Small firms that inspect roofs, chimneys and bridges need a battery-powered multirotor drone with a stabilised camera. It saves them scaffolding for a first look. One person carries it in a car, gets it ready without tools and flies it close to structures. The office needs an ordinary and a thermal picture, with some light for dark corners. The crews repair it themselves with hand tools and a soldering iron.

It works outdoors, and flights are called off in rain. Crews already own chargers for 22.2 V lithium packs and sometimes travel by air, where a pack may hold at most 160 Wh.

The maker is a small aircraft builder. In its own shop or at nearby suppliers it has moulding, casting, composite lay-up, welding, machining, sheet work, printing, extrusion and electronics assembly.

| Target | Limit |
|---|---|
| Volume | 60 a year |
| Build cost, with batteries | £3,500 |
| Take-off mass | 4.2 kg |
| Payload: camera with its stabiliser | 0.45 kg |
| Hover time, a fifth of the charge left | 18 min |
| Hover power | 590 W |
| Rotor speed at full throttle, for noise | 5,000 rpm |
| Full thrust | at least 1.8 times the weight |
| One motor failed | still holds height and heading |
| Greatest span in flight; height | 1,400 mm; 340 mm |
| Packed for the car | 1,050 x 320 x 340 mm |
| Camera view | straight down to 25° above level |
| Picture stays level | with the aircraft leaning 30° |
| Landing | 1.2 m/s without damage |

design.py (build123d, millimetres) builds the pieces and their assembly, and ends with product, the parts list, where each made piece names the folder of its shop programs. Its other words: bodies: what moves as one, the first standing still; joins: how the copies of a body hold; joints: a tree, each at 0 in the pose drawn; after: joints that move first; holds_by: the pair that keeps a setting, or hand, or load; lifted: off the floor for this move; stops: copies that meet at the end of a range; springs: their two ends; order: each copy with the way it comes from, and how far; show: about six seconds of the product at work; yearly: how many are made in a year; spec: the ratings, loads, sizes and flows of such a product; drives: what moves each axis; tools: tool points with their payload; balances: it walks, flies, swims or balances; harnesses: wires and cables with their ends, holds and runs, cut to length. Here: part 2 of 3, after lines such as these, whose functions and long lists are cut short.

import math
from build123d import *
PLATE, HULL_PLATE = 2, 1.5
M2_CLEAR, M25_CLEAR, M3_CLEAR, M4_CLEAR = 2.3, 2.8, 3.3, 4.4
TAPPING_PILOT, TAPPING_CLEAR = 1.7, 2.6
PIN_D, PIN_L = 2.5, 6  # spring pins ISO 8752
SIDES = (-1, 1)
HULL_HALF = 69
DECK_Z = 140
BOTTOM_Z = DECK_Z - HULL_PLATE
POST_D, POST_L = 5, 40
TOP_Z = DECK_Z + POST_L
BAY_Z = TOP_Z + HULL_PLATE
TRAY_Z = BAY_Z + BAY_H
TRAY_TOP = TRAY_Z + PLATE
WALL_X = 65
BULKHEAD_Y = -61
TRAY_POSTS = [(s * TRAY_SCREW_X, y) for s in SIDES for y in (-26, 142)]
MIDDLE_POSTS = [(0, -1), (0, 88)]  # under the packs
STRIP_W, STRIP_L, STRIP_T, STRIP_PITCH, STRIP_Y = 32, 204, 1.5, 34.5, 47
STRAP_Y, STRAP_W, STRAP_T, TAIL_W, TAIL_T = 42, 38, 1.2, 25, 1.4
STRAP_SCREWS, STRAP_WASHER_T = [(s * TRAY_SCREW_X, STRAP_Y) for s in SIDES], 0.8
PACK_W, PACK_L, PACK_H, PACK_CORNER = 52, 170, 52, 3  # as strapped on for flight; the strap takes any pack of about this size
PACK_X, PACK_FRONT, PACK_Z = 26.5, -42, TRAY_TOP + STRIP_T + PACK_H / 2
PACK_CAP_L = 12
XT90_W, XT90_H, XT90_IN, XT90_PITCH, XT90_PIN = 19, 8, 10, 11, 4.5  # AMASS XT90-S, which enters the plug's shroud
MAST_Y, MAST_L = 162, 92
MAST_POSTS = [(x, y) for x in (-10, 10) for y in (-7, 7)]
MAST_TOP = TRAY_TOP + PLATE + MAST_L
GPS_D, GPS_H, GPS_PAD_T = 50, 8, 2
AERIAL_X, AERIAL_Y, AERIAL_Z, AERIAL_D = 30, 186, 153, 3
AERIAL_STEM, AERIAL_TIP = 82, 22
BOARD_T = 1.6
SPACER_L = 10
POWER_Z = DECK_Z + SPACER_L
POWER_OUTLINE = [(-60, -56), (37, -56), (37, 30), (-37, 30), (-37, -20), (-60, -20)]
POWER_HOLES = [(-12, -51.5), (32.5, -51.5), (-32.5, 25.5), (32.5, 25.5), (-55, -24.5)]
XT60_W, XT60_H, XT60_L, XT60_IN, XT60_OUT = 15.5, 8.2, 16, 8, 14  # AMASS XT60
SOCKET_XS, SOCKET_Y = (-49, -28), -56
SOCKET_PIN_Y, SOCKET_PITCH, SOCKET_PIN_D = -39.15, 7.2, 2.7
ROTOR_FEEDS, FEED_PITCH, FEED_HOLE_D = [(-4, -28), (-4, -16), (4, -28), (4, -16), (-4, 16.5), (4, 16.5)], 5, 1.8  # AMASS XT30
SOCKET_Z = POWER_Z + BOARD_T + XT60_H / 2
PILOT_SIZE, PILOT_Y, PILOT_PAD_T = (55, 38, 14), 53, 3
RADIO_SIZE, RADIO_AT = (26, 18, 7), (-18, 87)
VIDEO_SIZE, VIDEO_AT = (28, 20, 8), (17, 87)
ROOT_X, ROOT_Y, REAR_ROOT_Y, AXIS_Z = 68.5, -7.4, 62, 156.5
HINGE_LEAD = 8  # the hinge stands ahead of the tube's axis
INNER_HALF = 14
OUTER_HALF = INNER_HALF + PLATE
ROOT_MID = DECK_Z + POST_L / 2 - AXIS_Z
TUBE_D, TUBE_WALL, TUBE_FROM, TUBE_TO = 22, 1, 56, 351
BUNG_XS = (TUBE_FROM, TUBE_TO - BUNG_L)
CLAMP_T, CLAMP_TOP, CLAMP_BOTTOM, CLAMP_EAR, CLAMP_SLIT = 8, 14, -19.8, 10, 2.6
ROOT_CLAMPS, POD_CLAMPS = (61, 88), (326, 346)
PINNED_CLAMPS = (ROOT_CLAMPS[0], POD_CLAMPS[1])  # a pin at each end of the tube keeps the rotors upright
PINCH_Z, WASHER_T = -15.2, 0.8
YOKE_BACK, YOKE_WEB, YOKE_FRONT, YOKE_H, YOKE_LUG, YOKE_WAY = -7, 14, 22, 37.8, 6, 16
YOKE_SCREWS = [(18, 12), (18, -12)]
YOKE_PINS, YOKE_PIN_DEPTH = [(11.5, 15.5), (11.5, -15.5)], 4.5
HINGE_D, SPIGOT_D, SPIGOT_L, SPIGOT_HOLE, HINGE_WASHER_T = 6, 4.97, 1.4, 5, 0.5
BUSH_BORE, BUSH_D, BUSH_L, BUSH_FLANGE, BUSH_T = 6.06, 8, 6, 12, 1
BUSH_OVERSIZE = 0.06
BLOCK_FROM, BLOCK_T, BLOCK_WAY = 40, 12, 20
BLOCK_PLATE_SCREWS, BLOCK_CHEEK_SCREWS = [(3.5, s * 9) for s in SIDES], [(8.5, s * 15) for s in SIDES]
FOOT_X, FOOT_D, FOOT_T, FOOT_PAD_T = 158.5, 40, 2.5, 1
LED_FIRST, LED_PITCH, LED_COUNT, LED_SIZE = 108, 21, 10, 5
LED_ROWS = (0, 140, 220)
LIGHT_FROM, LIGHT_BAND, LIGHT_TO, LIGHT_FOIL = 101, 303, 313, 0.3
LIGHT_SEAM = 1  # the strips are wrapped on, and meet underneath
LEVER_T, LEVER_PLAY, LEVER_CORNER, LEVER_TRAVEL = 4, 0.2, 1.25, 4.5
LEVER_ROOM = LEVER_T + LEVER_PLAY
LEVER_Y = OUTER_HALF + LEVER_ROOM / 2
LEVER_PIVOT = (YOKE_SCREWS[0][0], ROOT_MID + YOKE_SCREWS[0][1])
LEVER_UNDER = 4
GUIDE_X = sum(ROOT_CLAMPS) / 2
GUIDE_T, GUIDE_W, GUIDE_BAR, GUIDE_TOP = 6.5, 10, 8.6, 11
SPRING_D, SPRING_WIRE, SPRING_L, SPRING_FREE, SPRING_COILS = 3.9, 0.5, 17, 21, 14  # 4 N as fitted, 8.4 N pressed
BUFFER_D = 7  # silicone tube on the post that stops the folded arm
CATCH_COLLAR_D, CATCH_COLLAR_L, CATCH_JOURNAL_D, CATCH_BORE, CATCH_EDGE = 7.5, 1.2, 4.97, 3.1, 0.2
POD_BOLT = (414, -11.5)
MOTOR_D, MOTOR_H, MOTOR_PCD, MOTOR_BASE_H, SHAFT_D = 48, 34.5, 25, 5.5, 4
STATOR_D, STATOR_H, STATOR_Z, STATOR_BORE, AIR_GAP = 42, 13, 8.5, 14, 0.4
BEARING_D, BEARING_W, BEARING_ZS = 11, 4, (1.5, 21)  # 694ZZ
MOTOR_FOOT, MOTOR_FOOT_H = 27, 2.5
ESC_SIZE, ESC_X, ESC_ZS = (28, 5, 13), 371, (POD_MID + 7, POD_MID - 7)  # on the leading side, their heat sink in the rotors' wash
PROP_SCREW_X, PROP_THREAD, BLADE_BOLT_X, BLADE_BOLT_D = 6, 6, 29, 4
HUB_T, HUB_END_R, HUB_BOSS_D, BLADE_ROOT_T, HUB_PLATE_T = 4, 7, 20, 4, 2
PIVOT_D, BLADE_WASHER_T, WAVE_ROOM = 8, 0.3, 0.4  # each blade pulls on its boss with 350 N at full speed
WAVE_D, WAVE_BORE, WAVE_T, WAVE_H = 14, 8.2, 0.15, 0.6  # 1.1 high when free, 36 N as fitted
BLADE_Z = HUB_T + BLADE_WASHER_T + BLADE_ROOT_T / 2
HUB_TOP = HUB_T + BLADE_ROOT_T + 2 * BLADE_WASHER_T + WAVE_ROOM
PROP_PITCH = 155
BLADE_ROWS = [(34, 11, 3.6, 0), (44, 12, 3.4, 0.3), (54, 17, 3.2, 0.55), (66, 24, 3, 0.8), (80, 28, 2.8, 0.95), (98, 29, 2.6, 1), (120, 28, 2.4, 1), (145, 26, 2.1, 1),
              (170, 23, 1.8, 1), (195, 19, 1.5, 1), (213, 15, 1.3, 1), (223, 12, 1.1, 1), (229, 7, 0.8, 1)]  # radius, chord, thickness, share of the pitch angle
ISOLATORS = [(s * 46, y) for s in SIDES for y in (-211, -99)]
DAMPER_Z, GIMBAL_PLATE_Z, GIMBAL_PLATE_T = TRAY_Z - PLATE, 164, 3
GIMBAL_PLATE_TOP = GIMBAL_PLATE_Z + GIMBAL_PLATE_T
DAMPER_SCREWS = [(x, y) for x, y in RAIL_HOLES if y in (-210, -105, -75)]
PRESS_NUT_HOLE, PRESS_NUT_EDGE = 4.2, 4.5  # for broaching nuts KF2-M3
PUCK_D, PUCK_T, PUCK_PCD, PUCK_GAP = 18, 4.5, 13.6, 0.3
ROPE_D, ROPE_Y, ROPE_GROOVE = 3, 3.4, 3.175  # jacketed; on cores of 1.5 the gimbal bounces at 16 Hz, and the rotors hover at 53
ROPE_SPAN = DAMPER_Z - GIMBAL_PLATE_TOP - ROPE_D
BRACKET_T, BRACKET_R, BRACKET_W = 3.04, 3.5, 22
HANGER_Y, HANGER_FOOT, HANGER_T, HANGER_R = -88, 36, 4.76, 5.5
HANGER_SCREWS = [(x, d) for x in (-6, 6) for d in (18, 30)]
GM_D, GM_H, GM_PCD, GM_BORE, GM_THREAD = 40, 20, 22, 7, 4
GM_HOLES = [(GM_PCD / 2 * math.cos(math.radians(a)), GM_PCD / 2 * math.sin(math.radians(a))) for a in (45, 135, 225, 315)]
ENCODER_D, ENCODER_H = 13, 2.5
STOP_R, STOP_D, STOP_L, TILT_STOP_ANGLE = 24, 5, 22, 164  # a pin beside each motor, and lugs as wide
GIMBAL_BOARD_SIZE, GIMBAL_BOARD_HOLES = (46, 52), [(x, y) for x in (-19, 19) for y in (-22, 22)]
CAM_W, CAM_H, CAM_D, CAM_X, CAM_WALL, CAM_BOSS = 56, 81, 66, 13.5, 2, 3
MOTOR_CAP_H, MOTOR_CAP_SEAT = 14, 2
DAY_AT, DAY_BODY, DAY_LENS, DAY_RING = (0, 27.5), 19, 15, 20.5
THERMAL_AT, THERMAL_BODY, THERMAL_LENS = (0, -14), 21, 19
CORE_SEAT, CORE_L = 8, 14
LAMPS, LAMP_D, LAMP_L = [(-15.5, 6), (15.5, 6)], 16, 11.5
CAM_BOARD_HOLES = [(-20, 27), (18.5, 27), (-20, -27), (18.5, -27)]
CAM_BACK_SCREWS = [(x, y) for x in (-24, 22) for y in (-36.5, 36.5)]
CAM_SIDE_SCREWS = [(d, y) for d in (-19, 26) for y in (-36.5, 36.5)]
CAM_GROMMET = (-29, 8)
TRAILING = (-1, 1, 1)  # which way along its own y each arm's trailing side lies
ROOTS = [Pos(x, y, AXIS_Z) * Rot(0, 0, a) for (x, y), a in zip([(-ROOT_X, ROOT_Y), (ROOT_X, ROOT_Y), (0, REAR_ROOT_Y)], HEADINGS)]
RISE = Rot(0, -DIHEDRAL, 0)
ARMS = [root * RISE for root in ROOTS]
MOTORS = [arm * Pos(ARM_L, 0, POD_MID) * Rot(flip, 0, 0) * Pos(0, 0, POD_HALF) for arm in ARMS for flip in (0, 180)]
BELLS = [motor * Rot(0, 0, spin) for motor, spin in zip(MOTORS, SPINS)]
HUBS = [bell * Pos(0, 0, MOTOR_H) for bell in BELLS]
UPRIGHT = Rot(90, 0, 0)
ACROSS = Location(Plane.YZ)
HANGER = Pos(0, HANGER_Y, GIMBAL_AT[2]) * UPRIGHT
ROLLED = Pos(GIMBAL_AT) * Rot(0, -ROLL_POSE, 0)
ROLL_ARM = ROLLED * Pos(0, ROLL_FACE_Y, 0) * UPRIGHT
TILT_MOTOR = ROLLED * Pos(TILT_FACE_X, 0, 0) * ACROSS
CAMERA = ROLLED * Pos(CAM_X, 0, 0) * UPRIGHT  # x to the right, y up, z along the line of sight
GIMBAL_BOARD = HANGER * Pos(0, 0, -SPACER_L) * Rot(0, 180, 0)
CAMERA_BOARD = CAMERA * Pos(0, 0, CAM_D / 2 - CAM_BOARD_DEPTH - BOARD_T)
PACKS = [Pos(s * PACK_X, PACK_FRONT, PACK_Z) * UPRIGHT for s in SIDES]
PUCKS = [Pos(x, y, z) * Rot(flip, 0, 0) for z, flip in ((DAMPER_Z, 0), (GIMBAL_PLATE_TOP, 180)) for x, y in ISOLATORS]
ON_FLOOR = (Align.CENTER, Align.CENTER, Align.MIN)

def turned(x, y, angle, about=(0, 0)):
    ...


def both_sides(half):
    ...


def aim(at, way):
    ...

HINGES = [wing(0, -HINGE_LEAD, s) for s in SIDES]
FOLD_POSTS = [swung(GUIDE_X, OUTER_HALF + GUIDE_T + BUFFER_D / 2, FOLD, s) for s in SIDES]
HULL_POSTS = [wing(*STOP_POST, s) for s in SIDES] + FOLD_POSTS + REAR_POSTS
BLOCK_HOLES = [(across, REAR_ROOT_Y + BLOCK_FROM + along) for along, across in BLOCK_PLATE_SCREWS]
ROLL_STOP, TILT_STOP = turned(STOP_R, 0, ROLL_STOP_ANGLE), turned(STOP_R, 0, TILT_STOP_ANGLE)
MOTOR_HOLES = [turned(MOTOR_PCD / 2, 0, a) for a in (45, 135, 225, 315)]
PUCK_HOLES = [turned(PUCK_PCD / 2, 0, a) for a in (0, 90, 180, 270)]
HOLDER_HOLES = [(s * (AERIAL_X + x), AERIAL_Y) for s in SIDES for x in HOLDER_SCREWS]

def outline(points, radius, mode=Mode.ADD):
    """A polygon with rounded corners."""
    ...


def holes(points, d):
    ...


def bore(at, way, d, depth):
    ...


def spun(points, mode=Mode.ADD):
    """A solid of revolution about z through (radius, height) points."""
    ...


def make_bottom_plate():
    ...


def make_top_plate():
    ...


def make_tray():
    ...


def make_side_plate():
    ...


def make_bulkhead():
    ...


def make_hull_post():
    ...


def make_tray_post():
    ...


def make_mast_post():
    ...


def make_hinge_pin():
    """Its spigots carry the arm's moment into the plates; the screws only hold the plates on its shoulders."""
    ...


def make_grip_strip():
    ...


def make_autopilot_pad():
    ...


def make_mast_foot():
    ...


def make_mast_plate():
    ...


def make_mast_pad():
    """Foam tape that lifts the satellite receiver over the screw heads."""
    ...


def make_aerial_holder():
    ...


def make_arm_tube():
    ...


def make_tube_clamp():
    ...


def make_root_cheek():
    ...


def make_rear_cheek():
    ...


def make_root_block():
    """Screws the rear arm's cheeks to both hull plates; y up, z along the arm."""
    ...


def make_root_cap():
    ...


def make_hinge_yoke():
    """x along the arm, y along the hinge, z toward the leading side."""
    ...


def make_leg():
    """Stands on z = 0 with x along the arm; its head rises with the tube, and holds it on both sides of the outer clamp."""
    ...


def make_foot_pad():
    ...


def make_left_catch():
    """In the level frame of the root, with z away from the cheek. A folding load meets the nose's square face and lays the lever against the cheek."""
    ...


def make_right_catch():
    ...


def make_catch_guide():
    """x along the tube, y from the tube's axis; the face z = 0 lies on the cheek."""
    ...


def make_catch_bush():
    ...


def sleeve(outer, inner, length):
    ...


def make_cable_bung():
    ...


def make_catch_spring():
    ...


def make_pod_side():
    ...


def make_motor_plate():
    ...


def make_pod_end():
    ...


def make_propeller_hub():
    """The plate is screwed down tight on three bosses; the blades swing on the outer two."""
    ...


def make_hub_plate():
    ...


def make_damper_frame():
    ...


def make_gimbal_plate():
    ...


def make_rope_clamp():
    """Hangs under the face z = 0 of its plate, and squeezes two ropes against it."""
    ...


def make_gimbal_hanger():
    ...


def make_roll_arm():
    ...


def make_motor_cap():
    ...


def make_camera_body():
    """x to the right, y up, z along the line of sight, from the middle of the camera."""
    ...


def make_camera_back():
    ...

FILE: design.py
def make_camera_side():
    with BuildPart() as plate:
        with BuildSketch():
            RectangleRounded(CAM_D, CAM_H, 1.5)
            holes([(-z, y) for z, y in CAM_SIDE_SCREWS], TAPPING_CLEAR)
        extrude(amount=PLATE)
    return plate.part


# Bare circuit boards
def bare_board(points, *drilled):
    with BuildPart() as board:
        with BuildSketch():
            outline(points, 1.5)
            for places, d in drilled:
                holes(places, d)
        extrude(amount=BOARD_T)
    return board.part


def make_power_board():
    return bare_board(POWER_OUTLINE, (POWER_HOLES, 3.2), ([(x + s * SOCKET_PITCH / 2, SOCKET_PIN_Y) for x in SOCKET_XS for s in SIDES], SOCKET_PIN_D),
                      ([(x, y + s * FEED_PITCH / 2) for x, y in ROTOR_FEEDS for s in SIDES], FEED_HOLE_D))


def make_gimbal_board():
    w, h = GIMBAL_BOARD_SIZE
    return bare_board(both_sides([(w / 2, -h / 2), (w / 2, h / 2)]), (GIMBAL_BOARD_HOLES, 2.7), ([(0, 0)], GM_BORE + 1))


def make_camera_board():
    return bare_board([(-24, -31), (-12.5, -31), (-12.5, -2.5), (12.5, -2.5), (12.5, -31), (23.4, -31), (23.4, 31), (11.5, 31), (11.5, 17), (-11.5, 17), (-11.5, 31), (-24, 31)],
                      (CAM_BOARD_HOLES, 2.7))


# Bought units
def make_motor_base():
    with BuildPart() as base:
        with BuildSketch():
            Circle(STATOR_D / 2)
            holes([turned(STATOR_D / 2 + 2, 0, a) for a in (0, 90, 180, 270)], 14)
            holes(MOTOR_HOLES, 3)
        extrude(amount=MOTOR_BASE_H)
        with PolarLocations(MOTOR_FOOT / 2, 4):
            Box(10, MOTOR_D, MOTOR_FOOT_H, align=(Align.MIN, Align.CENTER, Align.MIN), mode=Mode.SUBTRACT)
        Cylinder(STATOR_BORE / 2, BEARING_ZS[1] + BEARING_W, align=ON_FLOOR)
        bore((0, 0, 0), (0, 0, 1), BEARING_D - 2, MOTOR_H)
        bore((0, 0, 0), (0, 0, 1), BEARING_D, BEARING_ZS[0] + BEARING_W)
        bore((0, 0, BEARING_ZS[1]), (0, 0, 1), BEARING_D, BEARING_W)
    return base.part


def make_motor_stator():
    with BuildPart() as stator:
        r, top = STATOR_D / 2, STATOR_Z + STATOR_H
        spun([(STATOR_BORE / 2, STATOR_Z - 2), (r - 2, STATOR_Z - 2), (r, STATOR_Z), (r, top), (r - 2, top + 2), (STATOR_BORE / 2, top + 2)])
        with PolarLocations(r - 4, 12):
            Box(12, 1.6, MOTOR_H, align=ON_FLOOR, mode=Mode.SUBTRACT)
    return stator.part


def make_motor_bell():
    r, gap, shaft, top = MOTOR_D / 2, STATOR_D / 2 + AIR_GAP, SHAFT_D / 2 - 0.02, BEARING_ZS[1] + BEARING_W
    with BuildPart() as bell:
        spun([(0, 0.6), (3, 0.6), (3, BEARING_ZS[0] - 0.05), (shaft, BEARING_ZS[0] - 0.05), (shaft, top + 0.05), (3, top + 0.05), (3, top + 2.5), (11, top + 2.5), (gap, 23),
              (gap, 6.5), (r - 0.5, 6.5), (r, 7), (r, 23), (r - 1, 24.5), (9, 31), (9, MOTOR_H), (shaft, MOTOR_H), (shaft, MOTOR_H + 3.5), (shaft - 0.5, MOTOR_H + 4), (0, MOTOR_H + 4)])
        with BuildSketch(Plane.XY.offset(23.2)):  # windows between six spokes
            for a in range(0, 360, 60):
                Polygon(turned(11, -2.5, a), turned(20, -8, a), turned(21.9, 0, a), turned(20, 8, a), turned(11, 2.5, a), align=None)
        extrude(amount=10, mode=Mode.SUBTRACT)
        with PolarLocations(gap, 14):  # gaps between the magnets
            Box(3, 1.6, STATOR_Z + STATOR_H, align=ON_FLOOR, mode=Mode.SUBTRACT)
        for s in SIDES:
            bore((s * PROP_SCREW_X, 0, MOTOR_H), (0, 0, -1), 3, PROP_THREAD)
    return bell.part


def blade(hand):
    """Along +x, lifting toward +z; hand 1 leads toward +y."""
    with BuildPart() as shape:
        for radius, chord, thick, share in BLADE_ROWS:
            pitch = math.degrees(math.atan(PROP_PITCH / (2 * math.pi * radius))) * share
            lead = min(chord / 2, 4 + chord / 5)
            foil = [(0, 0), (0.08, 0.36), (0.35, 0.54), (0.7, 0.36), (0.95, 0.12), (1, 0), (0.95, -0.1), (0.7, -0.24), (0.35, -0.42), (0.08, -0.32)]
            points = [turned(lead - u * chord, v * thick, pitch) for u, v in foil]
            with BuildSketch(Plane.YZ.offset(radius)):
                with BuildLine():
                    Spline(*[(hand * y, z) for y, z in points[:6]])
                    Spline(*[(hand * y, z) for y, z in points[5:] + points[:1]])
                make_face()
        loft()
        with Locations((BLADE_BOLT_X, 0)):
            Cylinder(8, BLADE_ROOT_T)
            Cylinder(PIVOT_D / 2 + 0.05, BLADE_ROOT_T, mode=Mode.SUBTRACT)
    return shape.part


def light_seam():
    Box(TUBE_TO, LIGHT_SEAM, TUBE_D, align=(Align.MIN, Align.CENTER, Align.MAX), mode=Mode.SUBTRACT)


def make_light_foil():
    """Three runs of LED strip and the band that joins them."""
    r = TUBE_D / 2 + 0.03
    with BuildPart() as foil:
        with BuildSketch(Plane.YZ.offset(LIGHT_FROM)):
            for a in LED_ROWS:
                Rectangle(LED_SIZE, r + LIGHT_FOIL, rotation=a, align=(Align.CENTER, Align.MIN))
        extrude(amount=LIGHT_BAND - LIGHT_FROM)
        with BuildSketch(Plane.YZ.offset(LIGHT_BAND)):
            Circle(r + LIGHT_FOIL)
        extrude(amount=LIGHT_TO - LIGHT_BAND)
        with Locations(*[Rot(a, 0, 0) * Pos(LED_FIRST + k * LED_PITCH, 0, r) for a in LED_ROWS for k in range(LED_COUNT)]):
            Box(LED_SIZE, LED_SIZE, 1.6, align=ON_FLOOR)
        bore((LIGHT_FROM, 0, 0), (1, 0, 0), 2 * r, LIGHT_TO)
        light_seam()
    return foil.part


def make_light_jacket():
    """The dark jacket of the strips, open at each LED."""
    r = TUBE_D / 2 + 0.03
    with BuildPart() as jacket:
        with BuildSketch(Plane.YZ.offset(LIGHT_FROM)):
            Circle(r + 0.6)
            for a in LED_ROWS:
                Polygon(*[turned(x, y, a) for x, y in both_sides([(7, 8), (3.2, r + 2.2)])], align=None)
        extrude(amount=LIGHT_TO - LIGHT_FROM)
        with Locations(*[Rot(a, 0, 0) * Pos(LED_FIRST + k * LED_PITCH, 0, r - 1) for a in LED_ROWS for k in range(LED_COUNT)]):
            Box(LED_SIZE + 2, 16, 5, align=ON_FLOOR, mode=Mode.SUBTRACT)
        with BuildSketch(Plane.YZ.offset(LIGHT_FROM)):
            Circle(r)
            for a in LED_ROWS:
                Rectangle(LED_SIZE, r + LIGHT_FOIL, rotation=a, align=(Align.CENTER, Align.MIN))
        extrude(amount=LIGHT_BAND - LIGHT_FROM, mode=Mode.SUBTRACT)
        bore((LIGHT_BAND, 0, 0), (1, 0, 0), 2 * (r + LIGHT_FOIL), LIGHT_TO)
        light_seam()
    return jacket.part


def make_wire_rope():
    """Both ends lie along x in their clamps; the bow stands toward -x."""
    knee, angle, half, grip = 6, 55, ROPE_SPAN / 2, PUCK_D / 2 - 1
    x, z = -grip - knee * math.sin(math.radians(angle)), half - knee * (1 - math.cos(math.radians(angle)))
    with BuildPart() as rope:
        with BuildLine(Plane.XZ):
            Line((grip, half), (-grip, half))
            TangentArc((-grip, half), (x, z), tangent=(-1, 0))
            TangentArc((x, z), (x, -z), tangent=turned(-1, 0, angle))
            TangentArc((-grip, -half), (x, -z), tangent=(-1, 0))
            Line((-grip, -half), (grip, -half))
        with BuildSketch(Plane((grip, 0, half), z_dir=(-1, 0, 0))):
            Circle(ROPE_D / 2)
        sweep()
    return rope.part


def make_gimbal_stator():
    with BuildPart() as stator:
        r, hole = GM_D / 2, GM_BORE / 2 + 1.05
        spun([(hole, -ENCODER_H), (ENCODER_D / 2, -ENCODER_H), (ENCODER_D / 2, 0), (r - 0.5, 0), (r, 0.5), (r, 5), (17.5, 5), (17.5, 14.5), (6, 14.5), (6, 14.95), (hole, 14.95)])
        for x, y in GM_HOLES:
            bore((x, y, 0), (0, 0, 1), 2.5, GM_THREAD)
    return stator.part


def make_gimbal_rotor():
    with BuildPart() as rotor:
        r, hole = GM_D / 2, GM_BORE / 2
        spun([(hole, -2), (hole + 1, -2), (hole + 1, 15), (17.9, 15), (17.9, 5.6), (r, 5.6), (r, GM_H - 1), (r - 1, GM_H), (hole, GM_H)])
        for x, y in GM_HOLES:
            bore((x, y, GM_H), (0, 0, -1), 2.5, GM_THREAD)
    return rotor.part


def camera_core(size, lens, length):
    """The body lies below z = 0, the lens barrel above."""
    with BuildPart() as core:
        with BuildSketch():
            RectangleRounded(size, size, 1)
        extrude(amount=-CORE_L)
        r = lens / 2
        spun([(0, 0), (r, 0), (r, length), (r - 1.5, length), (r - 3, length - 2), (0, length - 2)])
        with Locations((0, 0, length - 0.5 - r)):
            Sphere(r - 0.2)
    return core.part


def make_lamp_lens():
    with BuildPart() as lens:
        r = LAMP_D / 2
        spun([(0, -1.5), (2.5, -1.5), (3, 0), (r, 0), (r, -4), (3.5, -LAMP_L), (2.5, -LAMP_L), (2.5, 3 - LAMP_L), (0, 3 - LAMP_L)])
    return lens.part


def case(w, length, h, radius=1):
    with BuildPart() as box:
        Box(w, length, h, align=ON_FLOOR)
        fillet(box.edges().filter_by(Axis.Z), radius)
    return box.part


def make_battery_pack():
    """The cells, behind their cap; the pack's front lies on z = 0."""
    with BuildPart() as pack:
        with BuildSketch(Plane.XY.offset(-PACK_L)):
            RectangleRounded(PACK_W, PACK_H, PACK_CORNER)
        extrude(amount=PACK_L - PACK_CAP_L)
        fillet(pack.edges().group_by(Axis.Z)[0], 2)
    return pack.part


def make_pack_cap():
    with BuildPart() as cap:
        with BuildSketch():
            RectangleRounded(PACK_W, PACK_H, PACK_CORNER)
        extrude(amount=-PACK_CAP_L)
        fillet(cap.edges().group_by(Axis.Z)[-1], 1.5)
        with BuildSketch():
            RectangleRounded(PACK_W - 10, PACK_H - 8, 15)
            RectangleRounded(XT90_H, XT90_W, 1, mode=Mode.SUBTRACT)
        extrude(amount=-XT90_IN, mode=Mode.SUBTRACT)
        for s in SIDES:
            bore((0, s * XT90_PITCH / 2, 0), (0, 0, -1), XT90_PIN, XT90_IN)
    return cap.part


def xt60_section(less=0):
    w, h = XT60_W / 2 - less, XT60_H / 2 - less
    Polygon((-w, -h), (w - 2, -h), (w, 2 - h), (w, h - 2), (w - 2, h), (-w, h), align=None)


def make_battery_socket():
    """The mouth lies on z = 0."""
    with BuildPart() as socket:
        with BuildSketch():
            xt60_section()
        extrude(amount=-XT60_L)
        with BuildSketch():
            xt60_section(0.9)
        extrude(amount=-XT60_IN, mode=Mode.SUBTRACT)
    return socket.part


def make_battery_plug():
    with BuildPart() as plug:
        with BuildSketch():
            xt60_section()
        extrude(amount=XT60_OUT)
        with BuildSketch():
            xt60_section(0.89)
        extrude(amount=0.5 - XT60_IN)
    return plug.part


def make_satellite_receiver():
    with BuildPart() as puck:
        Cylinder(GPS_D / 2, GPS_H, align=ON_FLOOR)
        fillet(puck.edges().sort_by(Axis.Z)[-1], 4)
    return puck.part


def make_aerial_stem():
    with BuildPart() as stem:
        Cylinder(AERIAL_D / 2, AERIAL_STEM, align=ON_FLOOR)
    return stem.part


def make_aerial_tip():
    with BuildPart() as tip:
        spun([(0, 0), (2, 0), (2, AERIAL_TIP - 10), (2.5, AERIAL_TIP - 8), (2.5, AERIAL_TIP - 2), (1.2, AERIAL_TIP), (0, AERIAL_TIP)])
    return tip.part


def strap_line(grown):
    """The room that the strap is drawn tight round: the tray and both packs."""
    top, flank = PACK_Z + PACK_H / 2, PACK_X + PACK_W / 2
    with BuildSketch() as inside:
        outline(both_sides([(HULL_HALF + PACK_CORNER, TRAY_Z), (HULL_HALF + PACK_CORNER, TRAY_Z + 5), (flank - 0.7, top)]), PACK_CORNER)
        if grown:
            offset(amount=grown)
    return inside.sketch


def make_strap():
    inside, outside = strap_line(0), strap_line(STRAP_T)
    with BuildPart() as strap:
        with BuildSketch(Plane.XZ):
            add(outside)
            add(inside, mode=Mode.SUBTRACT)
        extrude(amount=STRAP_W / 2, both=True)
        for x, _ in STRAP_SCREWS:
            bore((x, 0, TRAY_Z), (0, 0, -1), M3_CLEAR, STRAP_T)
    return strap.part


def make_strap_tail():
    """The hook tape that is sewn to the strap's end, pressed down on the strap."""
    inside, outside = strap_line(STRAP_T), strap_line(STRAP_T + TAIL_T)
    with BuildPart() as tail:
        with BuildSketch(Plane.XZ):
            add(outside)
            add(inside, mode=Mode.SUBTRACT)
            with Locations((22, TRAY_Z + 8)):
                Rectangle(HULL_HALF, 2 * PACK_H, align=(Align.MIN, Align.MIN), mode=Mode.INTERSECT)
        extrude(amount=TAIL_W / 2, both=True)
    return tail.part


def make_grommet():
    with BuildPart() as ring:
        spun([(2, -1.2), (4.2, -1.2), (4.2, 0), (3, 0), (3, CAM_WALL), (4.2, CAM_WALL), (4.2, CAM_WALL + 1.2), (2, CAM_WALL + 1.2)])
    return ring.part


def make_yoke_grommet():
    r, length = YOKE_WAY / 2, YOKE_FRONT - YOKE_WEB
    with BuildPart() as ring:
        spun([(r - 1, -length), (r - 0.05, -length), (r - 0.05, 0), (r + 1.5, 0), (r + 1.5, 1.2), (r - 1, 1.2)])
    return ring.part


def make_hinge_bush():
    r = (BUSH_D + BUSH_OVERSIZE) / 2
    with BuildPart() as bush:
        spun([(BUSH_BORE / 2, BUSH_T - BUSH_L), (r, BUSH_T - BUSH_L), (r, 0), (BUSH_FLANGE / 2, 0), (BUSH_FLANGE / 2, BUSH_T), (BUSH_BORE / 2, BUSH_T)])
    return bush.part


def make_spring_pin():
    with BuildPart() as pin:
        Cylinder(PIN_D / 2, PIN_L, align=(Align.CENTER, Align.CENTER, Align.MAX))
        chamfer(pin.edges().filter_by(GeomType.CIRCLE), 0.25)
        bore((0, 0, 0), (0, 0, -1), PIN_D - 1, PIN_L)
        Box(PIN_D, 0.3, PIN_L, align=(Align.MIN, Align.CENTER, Align.MAX), mode=Mode.SUBTRACT)
    return pin.part


def make_wave_washer():
    rise = (WAVE_H - WAVE_T) / 2
    rims = [Edge.make_spline([(*turned(d / 2, 0, a), rise * (1 + math.cos(math.radians(3 * a)))) for a in range(0, 360, 10)], periodic=True) for d in (WAVE_BORE, WAVE_D)]
    with BuildPart() as washer:
        extrude(Face.make_surface_from_curves(*rims), WAVE_T, dir=(0, 0, 1))
    return washer.part


HEADS = {2: (4, 1.6, 1.3), 2.2: (4.2, 1.8, 1.3), 2.5: (4.7, 1.4, 1.5), 3: (5.7, 1.65, 2), 4: (7.6, 2.2, 2.5)}  # across, high, key


def screw(d, length):
    """Button and pan heads."""
    across, high, key = HEADS[d]
    with BuildPart() as bolt:
        spun([(0, -length), (d / 2, -length), (d / 2, 0), (across / 2, 0), (across / 2, high * 0.25), (across * 0.4, high * 0.7), (across / 4, high), (0, high)])
        with BuildSketch(Plane.XY.offset(high)):
            RegularPolygon(key / 2, 6, major_radius=False)
        extrude(amount=-high * 0.7, mode=Mode.SUBTRACT)
    return bolt.part


def lock_nut(d, flats, hexagon, high):
    with BuildPart() as nut:
        with BuildSketch():
            RegularPolygon(flats / 2, 6, major_radius=False)
        extrude(amount=hexagon)
        Cylinder(flats * 0.45, high, align=ON_FLOOR)
        bore((0, 0, 0), (0, 0, 1), d, high)
    return nut.part


def make_rail_nut():
    shank = PRESS_NUT_HOLE / 2 + 0.04
    with BuildPart() as nut:
        spun([(1.5, -1.5), (2.8, -1.5), (2.8, 0), (shank, 0), (shank, 1.5), (1.5, 1.5)])
    return nut.part


if __name__ == "__main__":
    UP, DOWN = (0, 0, 1), (0, 0, -1)
    FLIP = Rot(180, 0, 0)
    FOLDING = list(zip(ROOTS[:2], TRAILING))
    m2x6, tapping, m25x6, m25x8 = screw(2, 6), screw(2.2, 6.5), screw(2.5, 6), screw(2.5, 8)
    m3x6, m3x8, m3x10, m3x12, m3x16 = (screw(3, length) for length in (6, 8, 10, 12, 16))
    m4x10, m4x40, m4x45 = (screw(4, length) for length in (10, 40, 45))
    rail_nut, nut3, nut4, pin = make_rail_nut(), lock_nut(3, 5.5, 2.4, 4), lock_nut(4, 7, 3.2, 5), make_spring_pin()
    side_plate, hull_post, tray_post, mast_post = make_side_plate(), make_hull_post(), make_tray_post(), make_mast_post()
    strip, pack, pack_cap, socket, plug = make_grip_strip(), make_battery_pack(), make_pack_cap(), make_battery_socket(), make_battery_plug()
    hinge_pin, hinge_washer, buffer = make_hinge_pin(), sleeve(7, 3.2, HINGE_WASHER_T), sleeve(BUFFER_D, POST_D, POST_L - 0.5)
    strap_washer, holder, stem, tip = sleeve(9, 3.2, STRAP_WASHER_T), make_aerial_holder(), make_aerial_stem(), make_aerial_tip()
    tube, clamp, foil, jacket, leg, sole = make_arm_tube(), make_tube_clamp(), make_light_foil(), make_light_jacket(), make_leg(), make_foot_pad()
    cheek, rear_cheek, cap, yoke, hinge_bush = make_root_cheek(), make_rear_cheek(), make_root_cap(), make_hinge_yoke(), make_hinge_bush()
    guide, catch_bush, spring, washer = make_catch_guide(), make_catch_bush(), make_catch_spring(), sleeve(9, 4.3, WASHER_T)
    pod_side, motor_plate, pod_end, controller = make_pod_side(), make_motor_plate(), make_pod_end(), case(*ESC_SIZE)
    base, stator, bell, bearing = make_motor_base(), make_motor_stator(), make_motor_bell(), sleeve(BEARING_D, SHAFT_D, BEARING_W)
    hub, hub_plate, upper_blade, lower_blade = make_propeller_hub(), make_hub_plate(), blade(1), blade(-1)
    blade_washer, wave_washer, stop_pin = sleeve(WAVE_D, WAVE_BORE, BLADE_WASHER_T), make_wave_washer(), sleeve(STOP_D, 2.5, STOP_L)
    puck, rope, gimbal_stator, gimbal_rotor, lamp = make_rope_clamp(), make_wire_rope(), make_gimbal_stator(), make_gimbal_rotor(), make_lamp_lens()
    yoke_grommet, bung, spacer3, spacer25 = make_yoke_grommet(), make_cable_bung(), sleeve(6, 3, SPACER_L), sleeve(5, 2.5, SPACER_L)

    def flank(side):
        """Where a plate stands on that side of an arm."""
        return Pos(0, side * (INNER_HALF + PLATE / 2) + PLATE / 2, 0) * UPRIGHT

    def crosswise(x, z, side, proud=0):
        """Where a head or nut bears on that side of an arm."""
        return Pos(x, side * (OUTER_HALF + proud), z) * Rot(-90 * side, 0, 0)

    BRIGHT_BOLTS = [(k, x, z) for k in range(3) for x, z in ((POD_CLAMPS[0], PINCH_Z), POD_BOLT)]
    DARK_BOLTS = [(k, POD_CLAMPS[1], PINCH_Z) for k in range(3)] + [(2, x, PINCH_Z) for x in ROOT_CLAMPS]
    NUTS = sorted(BRIGHT_BOLTS + DARK_BOLTS[:3]) + DARK_BOLTS[3:]
    PIVOTS = [place * Pos(s * BLADE_BOLT_X, 0, 0) for place in HUBS for s in SIDES]
    STOP_PINS = [HANGER * Pos(*ROLL_STOP, HANGER_T), TILT_MOTOR * Pos(-TILT_STOP[0], TILT_STOP[1], 0)]

    assembly = Compound(children=[
        Pos(0, 0, BOTTOM_Z) * make_bottom_plate(),  # Bottom plate-1
        Pos(0, 0, TOP_Z) * make_top_plate(),  # Top plate-1
        Pos(0, 0, TRAY_Z) * make_tray(),  # Tray-1
        *[Pos(s * WALL_X - PLATE / 2, 0, 0) * ACROSS * side_plate for s in SIDES],  # Side plate
        Pos(0, BULKHEAD_Y + PLATE / 2, 0) * UPRIGHT * make_bulkhead(),  # Bulkhead-1
        *[Pos(x, y, DECK_Z) * hull_post for x, y in HULL_POSTS],  # Hull post
        *[aim((x, y, z), way) * m3x8 for z, way in ((BOTTOM_Z, DOWN), (BAY_Z, UP)) for x, y in HULL_POSTS],  # Hull screw
        *[Pos(x, y, DECK_Z) * buffer for x, y in FOLD_POSTS],  # Fold buffer
        *[Pos(x, y, DECK_Z) * hinge_pin for x, y in HINGES],  # Hinge pin
        *[aim((x, y, z), way) * hinge_washer for z, way in ((BOTTOM_Z, DOWN), (BAY_Z, UP)) for x, y in HINGES],  # Hinge washer
        *[aim((x, y, z), way) * Pos(0, 0, HINGE_WASHER_T) * m3x8 for z, way in ((BOTTOM_Z, DOWN), (BAY_Z, UP)) for x, y in HINGES],  # Hinge screw
        *[Pos(x, y, BAY_Z) * tray_post for x, y in TRAY_POSTS + MIDDLE_POSTS],  # Tray post
        *[aim((x, y, TOP_Z), DOWN) * m3x8 for x, y in TRAY_POSTS + MIDDLE_POSTS],  # Tray screw
        *[Pos(x, y, TRAY_TOP) * m3x8 for x, y in TRAY_POSTS],  # Tray screw
        *[Pos(k * STRIP_PITCH, STRIP_Y, TRAY_TOP) * strip for k in (-1, 0, 1)],  # Grip strip
        Pos(0, STRAP_Y, 0) * make_strap(),  # Strap-1
        Pos(0, STRAP_Y, 0) * make_strap_tail(),  # Strap tail-1
        *[Pos(x, y, TRAY_TOP) * m3x10 for x, y in STRAP_SCREWS],  # Strap screw
        *[aim((x, y, TRAY_Z - STRAP_T), DOWN) * strap_washer for x, y in STRAP_SCREWS],  # Strap washer
        *[aim((x, y, TRAY_Z - STRAP_T - STRAP_WASHER_T), DOWN) * nut3 for x, y in STRAP_SCREWS],  # Strap nut
        *[place * pack for place in PACKS],  # Battery pack
        *[place * pack_cap for place in PACKS],  # Pack cap
        Pos(0, MAST_Y, TRAY_TOP) * make_mast_foot(),  # Mast foot-1
        *[Pos(x, MAST_Y + y, TRAY_TOP + PLATE) * mast_post for x, y in MAST_POSTS],  # Mast post
        Pos(0, MAST_Y, MAST_TOP) * make_mast_plate(),  # Mast plate-1
        *[aim((x, MAST_Y + y, TRAY_Z), DOWN) * m3x10 for x, y in MAST_POSTS],  # Mast foot screw
        *[Pos(x, MAST_Y + y, MAST_TOP + PLATE) * m3x8 for x, y in MAST_POSTS],  # Mast top screw
        Pos(0, MAST_Y, MAST_TOP + PLATE) * make_mast_pad(),  # Mast pad-1
        Pos(0, MAST_Y, MAST_TOP + PLATE + GPS_PAD_T) * make_satellite_receiver(),  # Satellite receiver-1
        *[Pos(s * AERIAL_X, AERIAL_Y, DECK_Z) * Rot(0, 0, 90 - 90 * s) * holder for s in SIDES],  # Aerial holder
        *[aim((x, y, BOTTOM_Z), DOWN) * tapping for x, y in HOLDER_HOLES],  # Holder screw
        *[aim((s * AERIAL_X, AERIAL_Y, AERIAL_Z), (s, 0, 0)) * stem for s in SIDES],  # Aerial stem
        *[aim((s * (AERIAL_X + AERIAL_STEM), AERIAL_Y, AERIAL_Z), (s, 0, 0)) * tip for s in SIDES],  # Aerial tip
        *[Pos(x, y, DECK_Z) * spacer3 for x, y in POWER_HOLES],  # Power board spacer
        Pos(0, 0, POWER_Z) * make_power_board(),  # Power board-1
        *[aim((x, y, z), way) * m3x6 for z, way in ((BOTTOM_Z, DOWN), (POWER_Z + BOARD_T, UP)) for x, y in POWER_HOLES],  # Power board screw
        *[Pos(x, SOCKET_Y, SOCKET_Z) * UPRIGHT * socket for x in SOCKET_XS],  # XT60 socket
        *[Pos(x, SOCKET_Y, SOCKET_Z) * UPRIGHT * plug for x in SOCKET_XS],  # XT60 plug
        Pos(0, PILOT_Y, DECK_Z) * make_autopilot_pad(),  # Autopilot pad-1
        Pos(0, PILOT_Y, DECK_Z + PILOT_PAD_T) * case(*PILOT_SIZE, 4),  # Autopilot-1
        Pos(*RADIO_AT, DECK_Z) * case(*RADIO_SIZE),  # Radio receiver-1
        Pos(*VIDEO_AT, DECK_Z) * case(*VIDEO_SIZE),  # Video transmitter-1
        *[arm * Rot(90 - 90 * t, 0, 0) * tube for arm, t in zip(ARMS, TRAILING)],  # Arm tube
        *[arm * Pos(x, 0, 0) * ACROSS * bung for arm in ARMS for x in BUNG_XS],  # Cable bung
        *[arm * foil for arm in ARMS],  # LED strip
        *[arm * jacket for arm in ARMS],  # LED strip jacket
        *[arm * Pos(x, 0, 0) * Rot(0, 0, 90 - 90 * t) * ACROSS * clamp for arm, t in zip(ARMS, TRAILING) for x in ROOT_CLAMPS + POD_CLAMPS],  # Tube clamp
        *[arm * crosswise(x, 0, t, -0.1) * pin for arm, t in zip(ARMS, TRAILING) for x in PINNED_CLAMPS],  # Tube pin
        *[ARMS[k] * crosswise(x, z, -TRAILING[k]) * washer for k, x, z in BRIGHT_BOLTS],  # Pod washer
        *[ARMS[k] * crosswise(x, z, -TRAILING[k], WASHER_T) * m4x40 for k, x, z in BRIGHT_BOLTS],  # Outer clamp bolt
        *[ARMS[k] * crosswise(x, z, -TRAILING[k]) * m4x40 for k, x, z in DARK_BOLTS],  # Inner clamp bolt
        *[ARMS[k] * crosswise(x, z, TRAILING[k]) * washer for k, x, z in NUTS],  # Clamp washer
        *[ARMS[k] * crosswise(x, z, TRAILING[k], WASHER_T) * nut4 for k, x, z in NUTS],  # Clamp nut
        *[root * RISE * crosswise(ROOT_CLAMPS[0], PINCH_Z, -t) * m4x45 for root, t in FOLDING],  # Inner root bolt
        *[root * RISE * crosswise(ROOT_CLAMPS[1], PINCH_Z, -t) * washer for root, t in FOLDING],  # Root washer
        *[root * RISE * crosswise(ROOT_CLAMPS[1], PINCH_Z, -t, WASHER_T) * m4x45 for root, t in FOLDING],  # Outer root bolt
        *[root * RISE * crosswise(x, PINCH_Z, t, GUIDE_T) * nut4 for root, t in FOLDING for x in ROOT_CLAMPS],  # Root nut
        *[root * Pos(0, 0, -AXIS_Z) * leg for root in ROOTS],  # Leg
        *[root * Pos(FOOT_X, 0, -AXIS_Z) * sole for root in ROOTS],  # Foot pad
        *[root * flank(s * t) * cheek for root, t in FOLDING for s in SIDES],  # Root cheek
        *[ROOTS[2] * flank(s) * rear_cheek for s in SIDES],  # Rear cheek
        ROOTS[2] * Pos(BLOCK_FROM, 0, ROOT_MID) * ACROSS * make_root_block(),  # Root block-1
        *[ROOTS[2] * crosswise(BLOCK_FROM + x, ROOT_MID + z, s) * m3x8 for s in SIDES for x, z in BLOCK_CHEEK_SCREWS],  # Block screw
        *[aim((x, y, z), way) * m3x8 for z, way in ((BOTTOM_Z, DOWN), (BAY_Z, UP)) for x, y in BLOCK_HOLES],  # Block screw
        *[arm * Pos(0, 0, CLAMP_TOP) * cap for arm in ARMS[:2]],  # Root cap
        *[root * Pos(0, 0, ROOT_MID) * Rot(90 * t, 0, 0) * yoke for root, t in FOLDING],  # Hinge yoke
        *[root * Pos(YOKE_FRONT, 0, ROOT_MID) * ACROSS * yoke_grommet for root, _ in FOLDING],  # Yoke grommet
        *[root * aim((0, -t * HINGE_LEAD, ROOT_MID + s * YOKE_H / 2), (0, 0, s)) * hinge_bush for root, t in FOLDING for s in SIDES],  # Hinge bush
        *[root * crosswise(x, ROOT_MID + z, s * t) * m3x8 for root, t in FOLDING for s in SIDES for x, z in YOKE_SCREWS if s < 0 or z < 0],  # Yoke screw

        *[root * crosswise(x, ROOT_MID + z, s * t) * pin for root, t in FOLDING for s in SIDES for x, z in YOKE_PINS],  # Yoke pin
        ROOTS[0] * crosswise(0, 0, TRAILING[0], LEVER_PLAY / 2) * make_left_catch(),  # Left catch-1
        ROOTS[1] * crosswise(0, 0, TRAILING[1], LEVER_PLAY / 2) * make_right_catch(),  # Right catch-1
        *[root * crosswise(*LEVER_PIVOT, t, LEVER_ROOM + CATCH_COLLAR_L) * FLIP * catch_bush for root, t in FOLDING],  # Catch bush
        *[root * crosswise(*LEVER_PIVOT, t, LEVER_ROOM + CATCH_COLLAR_L) * m3x12 for root, t in FOLDING],  # Catch screw
        *[root * RISE * Pos(GUIDE_X, t * OUTER_HALF, 0) * Rot(0, 0, 90 - 90 * t) * UPRIGHT * guide for root, t in FOLDING],  # Catch guide
        *[root * RISE * Pos(GUIDE_X, t * LEVER_Y, LEVER_UNDER - SPRING_L) * spring for root, t in FOLDING],  # Catch spring
        *[arm * flank(s * t) * pod_side for arm, t in zip(ARMS, TRAILING) for s in SIDES],  # Pod side
        *[arm * pod_end for arm in ARMS],  # Pod end
        *[motor * Pos(0, 0, -PLATE) * motor_plate for motor in MOTORS],  # Motor plate
        *[arm * Pos(ESC_X, t * (ESC_SIZE[1] / 2 - INNER_HALF), z - ESC_SIZE[2] / 2) * controller for arm, t in zip(ARMS, TRAILING) for z in ESC_ZS],  # Speed controller
        *[motor * base for motor in MOTORS],  # Motor base
        *[motor * stator for motor in MOTORS],  # Motor stator
        *[motor * Pos(0, 0, z) * bearing for motor in MOTORS for z in BEARING_ZS],  # Motor bearing
        *[place * bell for place in BELLS],  # Motor bell
        *[motor * aim((x, y, -PLATE), DOWN) * m3x6 for motor in MOTORS for x, y in MOTOR_HOLES],  # Motor screw
        *[place * hub for place in HUBS],  # Propeller hub
        *[place * Pos(0, 0, HUB_TOP) * hub_plate for place in HUBS],  # Hub plate
        *[place * Pos(0, 0, BLADE_Z) * Rot(0, 0, a) * upper_blade for place in HUBS[0::2] for a in (0, 180)],  # Upper propeller blade
        *[place * Pos(0, 0, BLADE_Z) * Rot(0, 0, a) * FLIP * lower_blade for place in HUBS[1::2] for a in (0, 180)],  # Lower propeller blade
        *[pivot * Pos(0, 0, z) * blade_washer for pivot in PIVOTS for z in (HUB_T, BLADE_Z + BLADE_ROOT_T / 2)],  # Blade washer
        *[pivot * Pos(0, 0, HUB_TOP - WAVE_ROOM) * wave_washer for pivot in PIVOTS],  # Wave washer
        *[pivot * Pos(0, 0, HUB_TOP + HUB_PLATE_T) * m4x10 for pivot in PIVOTS],  # Blade bolt
        *[place * Pos(s * PROP_SCREW_X, 0, HUB_TOP + HUB_PLATE_T) * m3x16 for place in HUBS for s in SIDES],  # Hub screw
        Pos(0, 0, DAMPER_Z) * make_damper_frame(),  # Damper frame-1
        *[Pos(x, y, TRAY_TOP) * m3x6 for x, y in DAMPER_SCREWS],  # Rail screw
        *[Pos(x, y, DAMPER_Z) * rail_nut for x, y in DAMPER_SCREWS],  # Rail nut
        Pos(0, 0, GIMBAL_PLATE_Z) * make_gimbal_plate(),  # Gimbal plate-1
        *[place * puck for place in PUCKS],  # Rope clamp
        *[place * Pos(x, y, t) * m2x6 for places, t in ((PUCKS[:4], PLATE), (PUCKS[4:], GIMBAL_PLATE_T)) for place in places for x, y in PUCK_HOLES],  # Rope clamp screw
        *[Pos(x, y + s * ROPE_Y, DAMPER_Z - (ROPE_D + ROPE_SPAN) / 2) * Rot(0, 0, 180 * (x < 0)) * rope for x, y in ISOLATORS for s in SIDES],  # Wire rope
        HANGER * make_gimbal_hanger(),  # Gimbal hanger-1
        *[Pos(x, HANGER_Y - d, GIMBAL_PLATE_TOP) * m25x6 for x, d in HANGER_SCREWS],  # Hanger screw
        *[HANGER * Pos(x, y, -SPACER_L) * spacer25 for x, y in GIMBAL_BOARD_HOLES],  # Gimbal board spacer
        GIMBAL_BOARD * make_gimbal_board(),  # Gimbal board-1
        *[GIMBAL_BOARD * Pos(x, y, BOARD_T) * m25x6 for x, y in GIMBAL_BOARD_HOLES],  # Gimbal board screw
        *[HANGER * Pos(x, y, HANGER_T) * m25x8 for x, y in GIMBAL_BOARD_HOLES],  # Spacer screw
        HANGER * Pos(0, 0, HANGER_T) * gimbal_stator,  # Gimbal motor stator-1
        ROLL_ARM * Pos(0, 0, -GM_H) * gimbal_rotor,  # Gimbal motor rotor-1
        ROLL_ARM * make_roll_arm(),  # Roll arm-1
        TILT_MOTOR * gimbal_stator,  # Gimbal motor stator-2
        TILT_MOTOR * gimbal_rotor,  # Gimbal motor rotor-2
        *[HANGER * aim((x, y, 0), DOWN) * m25x8 for x, y in GM_HOLES],  # Roll motor screw
        *[ROLL_ARM * Pos(x, y, BRACKET_T) * m25x6 for x, y in GM_HOLES],  # Roll arm screw
        TILT_MOTOR * Pos(0, 0, -BRACKET_T) * FLIP * make_motor_cap(),  # Motor cap-1
        *[place * stop_pin for place in STOP_PINS],  # Stop pin
        *[place * aim((0, 0, -t), DOWN) * m25x8 for place, t in zip(STOP_PINS, (HANGER_T, BRACKET_T))],  # Stop screw
        *[TILT_MOTOR * aim((x, y, z), way) * m25x8 for z, way in ((-BRACKET_T - MOTOR_CAP_SEAT, DOWN), (GM_H + CAM_BOSS + CAM_WALL, UP)) for x, y in GM_HOLES],  # Tilt motor screw
        CAMERA * make_camera_body(),  # Camera body-1
        CAMERA * Pos(0, 0, -CAM_D / 2) * make_camera_back(),  # Camera back-1
        CAMERA * Pos(CAM_W / 2 - PLATE, 0, 0) * Rot(0, 90, 0) * make_camera_side(),  # Camera side-1
        CAMERA * Pos(*DAY_AT, CAM_D / 2 - CORE_SEAT) * camera_core(DAY_BODY, DAY_LENS, CORE_SEAT),  # Day camera-1
        CAMERA * Pos(*THERMAL_AT, CAM_D / 2 - CORE_SEAT) * camera_core(THERMAL_BODY, THERMAL_LENS, CORE_SEAT),  # Thermal camera-1
        *[CAMERA * Pos(x, y, CAM_D / 2) * lamp for x, y in LAMPS],  # Lamp lens
        CAMERA_BOARD * make_camera_board(),  # Camera board-1
        CAMERA * aim((-CAM_W / 2, *CAM_GROMMET), (1, 0, 0)) * make_grommet(),  # Grommet-1
        *[CAMERA_BOARD * aim((x, y, 0), DOWN) * tapping for x, y in CAM_BOARD_HOLES],  # Camera screw
        *[CAMERA * aim((x, y, -CAM_D / 2), DOWN) * tapping for x, y in CAM_BACK_SCREWS],  # Camera screw
        *[CAMERA * aim((CAM_W / 2, y, z), (1, 0, 0)) * tapping for z, y in CAM_SIDE_SCREWS],  # Camera screw
    ])


def copies(name, first, last=None):
    return [f"{name}-{n}" for n in range(first, (last or first) + 1)]


def share(name, k, each):
    """The copies of a piece that belong to the k-th arm, motor or clamp."""
    return copies(name, k * each + 1, (k + 1) * each)


def point(place, x=0, y=0, z=0):
    return [round(v, 3) for v in (place * Pos(x, y, z)).position]


def way(place, x, y, z):
    return [round(v, 6) for v in (place * Pos(x, y, z)).position - place.position]


def put(names, direction=None, travel=30, **more):
    names = [names] if isinstance(names, str) else names
    return {"put": names, **({"from": list(direction), "travel": travel} if direction else {}), **more}


def made(names, material, finish):
    return {name: {"folder": name.lower().replace(" ", "_"), "material": material, "finish": finish} for name in names}


def unit(name, material, finish, grams, **more):
    return {"bought": name, "material": material, "finish": finish, "grams": grams, **more}


def standard(finish, sizes, lock=""):
    return {name: {"bought": size + lock, "finish": finish} for name, size in sizes.items()}


def threads(points, d, pitch, start, end):
    return [{"male": False, "d": d, "pitch": pitch, "from": [x, y, start], "to": [x, y, end]} for x, y in points]


ABOVE, BELOW, AHEAD, BEHIND = (0, 0, 1), (0, 0, -1), (0, -1, 0), (0, 1, 0)
ARM_NAMES = ("left", "right", "rear")
ROTOR_NAMES = [f"{arm} {level} rotor" for arm in ARM_NAMES for level in ("upper", "lower")]
CATCHES = ("Left catch-1", "Right catch-1")
LAMINATE, ALUMINIUM, HARD_ALUMINIUM, SHEET = "phenolic laminate", "aluminium 6061-T6", "aluminium 7075-T6", "aluminium 5052-H32"
CARBON, GLOSS_CARBON, NYLON, BLACK, DARK_STEEL, BRIGHT_STEEL = "#1b1b1e plastic", "#707077 plastic", "#18181a plastic", "black anodised", "blackened steel", "stainless steel"
MOTOR = "brushless outrunner motor 4213, 260 KV, 6S, 14 A peak, shaft 4"
TOP_RPM = 5000  # full throttle on full packs, where the propeller takes the motor's peak torque
THREAD_LOCK = " with thread lock"
GIMBAL_MOTOR = "brushless gimbal motor 3508, 12 V, hollow shaft, with 12-bit magnetic encoder"
LIGHTS = "LED strip 5 V 3 W, 30 LEDs in three runs, in a self-adhesive wrap for a 22 mm tube"
STRAP = "hook-and-loop battery strap 38 x 500"
PACK = "lithium polymer battery pack 6S 22.2 V 5 Ah 25C with protection board, thermistor and anti-spark XT90-S socket"
AERIAL = "sleeve dipole aerial 104 mm with U.FL lead"


def blades(k):
    return share(("Upper", "Lower")[k % 2] + " propeller blade", k // 2, 2)


def motor_unit(k):
    return [f"Motor base-{k + 1}", f"Motor stator-{k + 1}", *share("Motor bearing", k, 2)]


def folding_arm(k):
    counts = {"Arm tube": 1, "Cable bung": 2, "LED strip": 1, "LED strip jacket": 1, "Tube clamp": 4, "Tube pin": 2, "Outer clamp bolt": 2, "Inner clamp bolt": 1,
              "Pod washer": 2, "Clamp washer": 3, "Clamp nut": 3, "Inner root bolt": 1, "Outer root bolt": 1, "Root washer": 1, "Root nut": 2, "Leg": 1, "Foot pad": 1,
              "Root cheek": 2, "Root cap": 1, "Hinge yoke": 1, "Yoke grommet": 1, "Hinge bush": 2, "Yoke screw": 3, "Yoke pin": 4, "Catch bush": 1, "Catch screw": 1, "Catch guide": 1,
              "Catch spring": 1, "Pod side": 2, "Pod end": 1, "Motor plate": 2, "Speed controller": 2, "Motor base": 2, "Motor stator": 2, "Motor bearing": 4, "Motor screw": 8}
    return [copy for name, each in counts.items() for copy in share(name, k, each)]


def motor_steps(k):
    up, down, washers = way(MOTORS[k], 0, 0, 1), way(MOTORS[k], 0, 0, -1), share("Blade washer", k, 4)
    stack = [washers[0::2], blades(k), washers[1::2], share("Wave washer", k, 2), f"Hub plate-{k + 1}", share("Blade bolt", k, 2)]
    return [{"group": f"motor {k + 1}", "steps": [put(f"Motor plate-{k + 1}"), put(motor_unit(k) + [f"Motor bell-{k + 1}"], up), put(share("Motor screw", k, 4), down)]},
            {"group": f"propeller {k + 1}", "steps": [put(f"Propeller hub-{k + 1}"), *[put(layer, up) for layer in stack]]}]


def arm_steps(k):
    arm, t, n = ARMS[k], TRAILING[k], k + 1
    out, back, up, lead, trail = way(arm, 1, 0, 0), way(arm, -1, 0, 0), way(arm, 0, 0, 1), way(arm, 0, -t, 0), way(arm, 0, t, 0)
    clamps, sides, bungs = share("Tube clamp", k, 4), share("Pod side", k, 2), share("Cable bung", k, 2)
    cheeks = share("Root cheek", k, 2) if k < 2 else copies("Rear cheek", 1, 2)
    tube = [put(f"Leg-{n}"), put(f"Foot pad-{n}", BELOW), put(clamps[1], up, 40), put(f"Arm tube-{n}", out, 50), put(clamps[0], back), put(clamps[2], out, 40), put(clamps[3], out),
            put(share("Tube pin", k, 2), trail), put(bungs[0], back), put(bungs[1], out), put([f"LED strip-{n}", f"LED strip jacket-{n}"], in_place="wound"),
            put(cheeks[0], lead), put(cheeks[1], trail)]
    if k < 2:
        screws, pins = share("Yoke screw", k, 3), share("Yoke pin", k, 4)
        root = [put(f"@yoke {n}", way(ROOTS[k], -1, 0, 0)), put(pins[:2], lead), put(pins[2:], trail), put(screws[:2], lead), put(screws[2], trail),
                put(f"Catch guide-{n}", trail), put(f"Root cap-{n}", up), put(f"Root washer-{n}", lead), put([f"Inner root bolt-{n}", f"Outer root bolt-{n}"], lead, 55),
                put(share("Root nut", k, 2), trail), put(f"Catch spring-{n}", up), put(CATCHES[k], up), put(f"Catch bush-{n}", trail), put(f"Catch screw-{n}", trail)]
    else:
        root = [put("Root block-1", AHEAD), put(copies("Block screw", 1, 2), lead), put(copies("Block screw", 3, 4), trail), put(copies("Inner clamp bolt", 4, 5), lead, 55),
                *[put(copies(name, 10, 11), trail) for name in ("Clamp washer", "Clamp nut")]]
    pod = [put(sides[0], lead), put(f"@motor {2 * k + 1}", trail, 60), put(f"@motor {2 * k + 2}", trail, 60), put(share("Speed controller", k, 2), trail, 50),
           put(sides[1], trail), put(f"Pod end-{n}", out), put(share("Pod washer", k, 2), lead), put([*share("Outer clamp bolt", k, 2), f"Inner clamp bolt-{n}"], lead, 55),
           *[put(share(name, k, 3), trail) for name in ("Clamp washer", "Clamp nut")]]
    return {"group": f"{ARM_NAMES[k]} arm", "steps": tube + root + pod}


RIGHTWARD, LEFTWARD = way(ROLLED, 1, 0, 0), way(ROLLED, -1, 0, 0)
ORDER = [
    *[group for k in range(6) for group in motor_steps(k)],
    *[{"group": f"yoke {k + 1}", "steps": [put(f"Hinge yoke-{k + 1}"), put(f"Hinge bush-{2 * k + 1}", BELOW), put(f"Hinge bush-{2 * k + 2}", ABOVE),
                                           put(f"Yoke grommet-{k + 1}", way(ROOTS[k], 1, 0, 0))]} for k in range(2)],
    *[arm_steps(k) for k in range(3)],
    {"group": "power board", "steps": [put("Power board-1"), put(copies("XT60 socket", 1, 2), ABOVE)]},
    {"group": "top plate", "steps": [put("Top plate-1"), put(copies("Tray post", 1, 6), ABOVE), put(copies("Tray screw", 1, 6), BELOW)]},
    {"group": "tray", "steps": [put("Tray-1"), put(copies("Grip strip", 1, 3) + ["Mast foot-1"], ABOVE), put(["Strap-1", "Strap tail-1"], in_place="wound"),
                                put(copies("Strap screw", 1, 2), ABOVE, 15), put(copies("Strap washer", 1, 2), BELOW), put(copies("Strap nut", 1, 2), BELOW),
                                put(copies("Side plate", 1, 2), BELOW), put(copies("Mast post", 1, 4), ABOVE), put(copies("Mast foot screw", 1, 4), BELOW),
                                put("Mast plate-1", ABOVE), put(copies("Mast top screw", 1, 4), ABOVE), put("Mast pad-1", ABOVE), put("Satellite receiver-1", ABOVE)]},
    {"group": "isolators", "steps": [put("Damper frame-1"), put(copies("Rail nut", 1, 6), BELOW), put(copies("Wire rope", 1, 8), BELOW),
                                     *[put(copies("Rope clamp", n, n + 1), path=[[0, 0, -ROPE_D], [s * 30, 0, 0]]) for n, s in ((1, -1), (3, 1))],
                                     put(copies("Rope clamp screw", 1, 16), ABOVE),
                                     *[put(copies("Rope clamp", n, n + 1), (s, 0, 0)) for n, s in ((5, -1), (7, 1))], put("Gimbal plate-1", BELOW),
                                     put(copies("Rope clamp screw", 17, 32), BELOW)]},
    {"group": "camera", "steps": [put("Camera body-1"), put(copies("Lamp lens", 1, 2), AHEAD), put(["Day camera-1", "Thermal camera-1"], BEHIND, 80),
                                  put("Camera board-1", BEHIND, 70), put(copies("Camera screw", 1, 4), BEHIND, 70), put("Grommet-1", LEFTWARD)]},
    {"group": "gimbal", "steps": [put("Gimbal hanger-1"), put(copies("Gimbal board spacer", 1, 4), BEHIND), put(copies("Spacer screw", 1, 4), AHEAD),
                                  put(["Gimbal motor stator-1", "Gimbal motor rotor-1"], AHEAD, 45), put(copies("Roll motor screw", 1, 4), BEHIND),
                                  put("Stop pin-1", AHEAD), put("Stop screw-1", BEHIND), put("Roll arm-1", AHEAD), put(copies("Roll arm screw", 1, 4), AHEAD, 90),
                                  put("Stop pin-2", RIGHTWARD), put("Stop screw-2", LEFTWARD),
                                  put(["Gimbal motor stator-2", "Gimbal motor rotor-2"], RIGHTWARD, 80), put("Motor cap-1", LEFTWARD), put(copies("Tilt motor screw", 1, 4), LEFTWARD),
                                  put("Gimbal board-1", BEHIND), put(copies("Gimbal board screw", 1, 4), BEHIND),
                                  put("@isolators", ABOVE), put(copies("Hanger screw", 1, 4), ABOVE, 20),
                                  put("@camera", RIGHTWARD, 100), put(copies("Tilt motor screw", 5, 8), RIGHTWARD, 80),
                                  put("Camera back-1", way(ROLLED, 0, 0, -1), 100), put(copies("Camera screw", 5, 8), BEHIND, 12),
                                  put("Camera side-1", RIGHTWARD), put(copies("Camera screw", 9, 12), RIGHTWARD, 15)]},
    put("Bottom plate-1"),
    put(copies("Hull post", 1, 8) + copies("Hinge pin", 1, 2) + copies("Power board spacer", 1, 5) + copies("Aerial holder", 1, 2), ABOVE), put(copies("Hinge washer", 1, 2), BELOW),
    put(copies("Hull screw", 1, 8) + copies("Hinge screw", 1, 2) + copies("Power board screw", 1, 5) + copies("Holder screw", 1, 4), BELOW),
    put(copies("Fold buffer", 1, 2), ABOVE, 50), put("@power board", ABOVE, 50), put(copies("Power board screw", 6, 10), ABOVE, 50),
    put(["Autopilot pad-1", "Radio receiver-1", "Video transmitter-1"], ABOVE, 50), put("Autopilot-1", ABOVE, 50),
    *[put([f"Aerial stem-{n}", f"Aerial tip-{n}"], (s, 0, 0), 50) for n, s in ((1, -1), (2, 1))],
    *[put(f"@{name} arm", ABOVE, 200) for name in ARM_NAMES], put(copies("Block screw", 5, 6), BELOW),
    put("@top plate", ABOVE, 60), put(copies("Hinge washer", 3, 4), ABOVE),
    put(copies("Hull screw", 9, 16) + copies("Hinge screw", 3, 4) + copies("Block screw", 7, 8), ABOVE, 50), put("Bulkhead-1", ABOVE, 80),
    put("@tray", ABOVE, 90), put(copies("Tray screw", 7, 10), ABOVE),
    put("@gimbal", BELOW, 100), put(copies("Rail screw", 1, 6), ABOVE),
    *[step for k in range(6) for step in (put(f"@propeller {k + 1}", way(MOTORS[k], 0, 0, 1)), put(share("Hub screw", k, 2), way(MOTORS[k], 0, 0, 1)))],
    *[put([f"Battery pack-{n}", f"Pack cap-{n}"], AHEAD, PACK_L) for n in (1, 2)],
    *[put(f"XT60 plug-{n}", path=[[0, -18, 0], [0, 0, -25], [-70, 0, 0]]) for n in (2, 1)],
]

# Epoxy; each pod's trailing side stays unbonded, and comes off as its cover.
BONDED = [
    *[(f"Side plate-{n}", "Tray-1") for n in (1, 2)],
    *[(plate, f"Pod side-{2 * k + 1}") for k in range(3) for plate in share("Motor plate", k, 2)],
    *[(f"{name}-{n}", f"{seat}-{n}") for name, seat in (("Root cap", "Leg"), ("Yoke grommet", "Hinge yoke"), ("Aerial stem", "Aerial holder"), ("Pack cap", "Battery pack"))
      for n in (1, 2)],
    *[(bung, f"Arm tube-{k + 1}") for k in range(3) for bung in share("Cable bung", k, 2)],
    *[(name, "Camera body-1") for name in ("Day camera-1", "Thermal camera-1", "Lamp lens-1", "Lamp lens-2")],
]
TAPED = [
    *[(f"{name}-{n}", f"{seat}-{n}") for name, seat in (("LED strip", "Arm tube"), ("Foot pad", "Leg")) for n in (1, 2, 3)],
    *[(controller, f"Pod side-{2 * k + 1}") for k in range(3) for controller in share("Speed controller", k, 2)],  # insulating thermal tape
    *[(name, "Tray-1") for name in copies("Grip strip", 1, 3)],
    *[(name, "Bottom plate-1") for name in ("Autopilot pad-1", "Radio receiver-1", "Video transmitter-1")],
    ("Autopilot-1", "Autopilot pad-1"), ("Mast pad-1", "Mast plate-1"), ("Satellite receiver-1", "Mast pad-1"),
]


def end(on, by, at, out, row, **more):
    return {"on": on, "by": by, "at": list(at), "out": list(out), "row": list(row), **more}


def socket_of(board, ref, **more):
    return {"board": f"{board} board-1", "ref": ref, **more}


def pin_to_pin(size, *cores):
    """Wires from end a to end b; each core is its net, its colour and, if it carries power, its amps."""
    return [[net, f"a.{pin}", f"b.{pin}", f"{size} {colour}", *amps] for pin, (net, colour, *amps) in enumerate(cores, 1) if net]
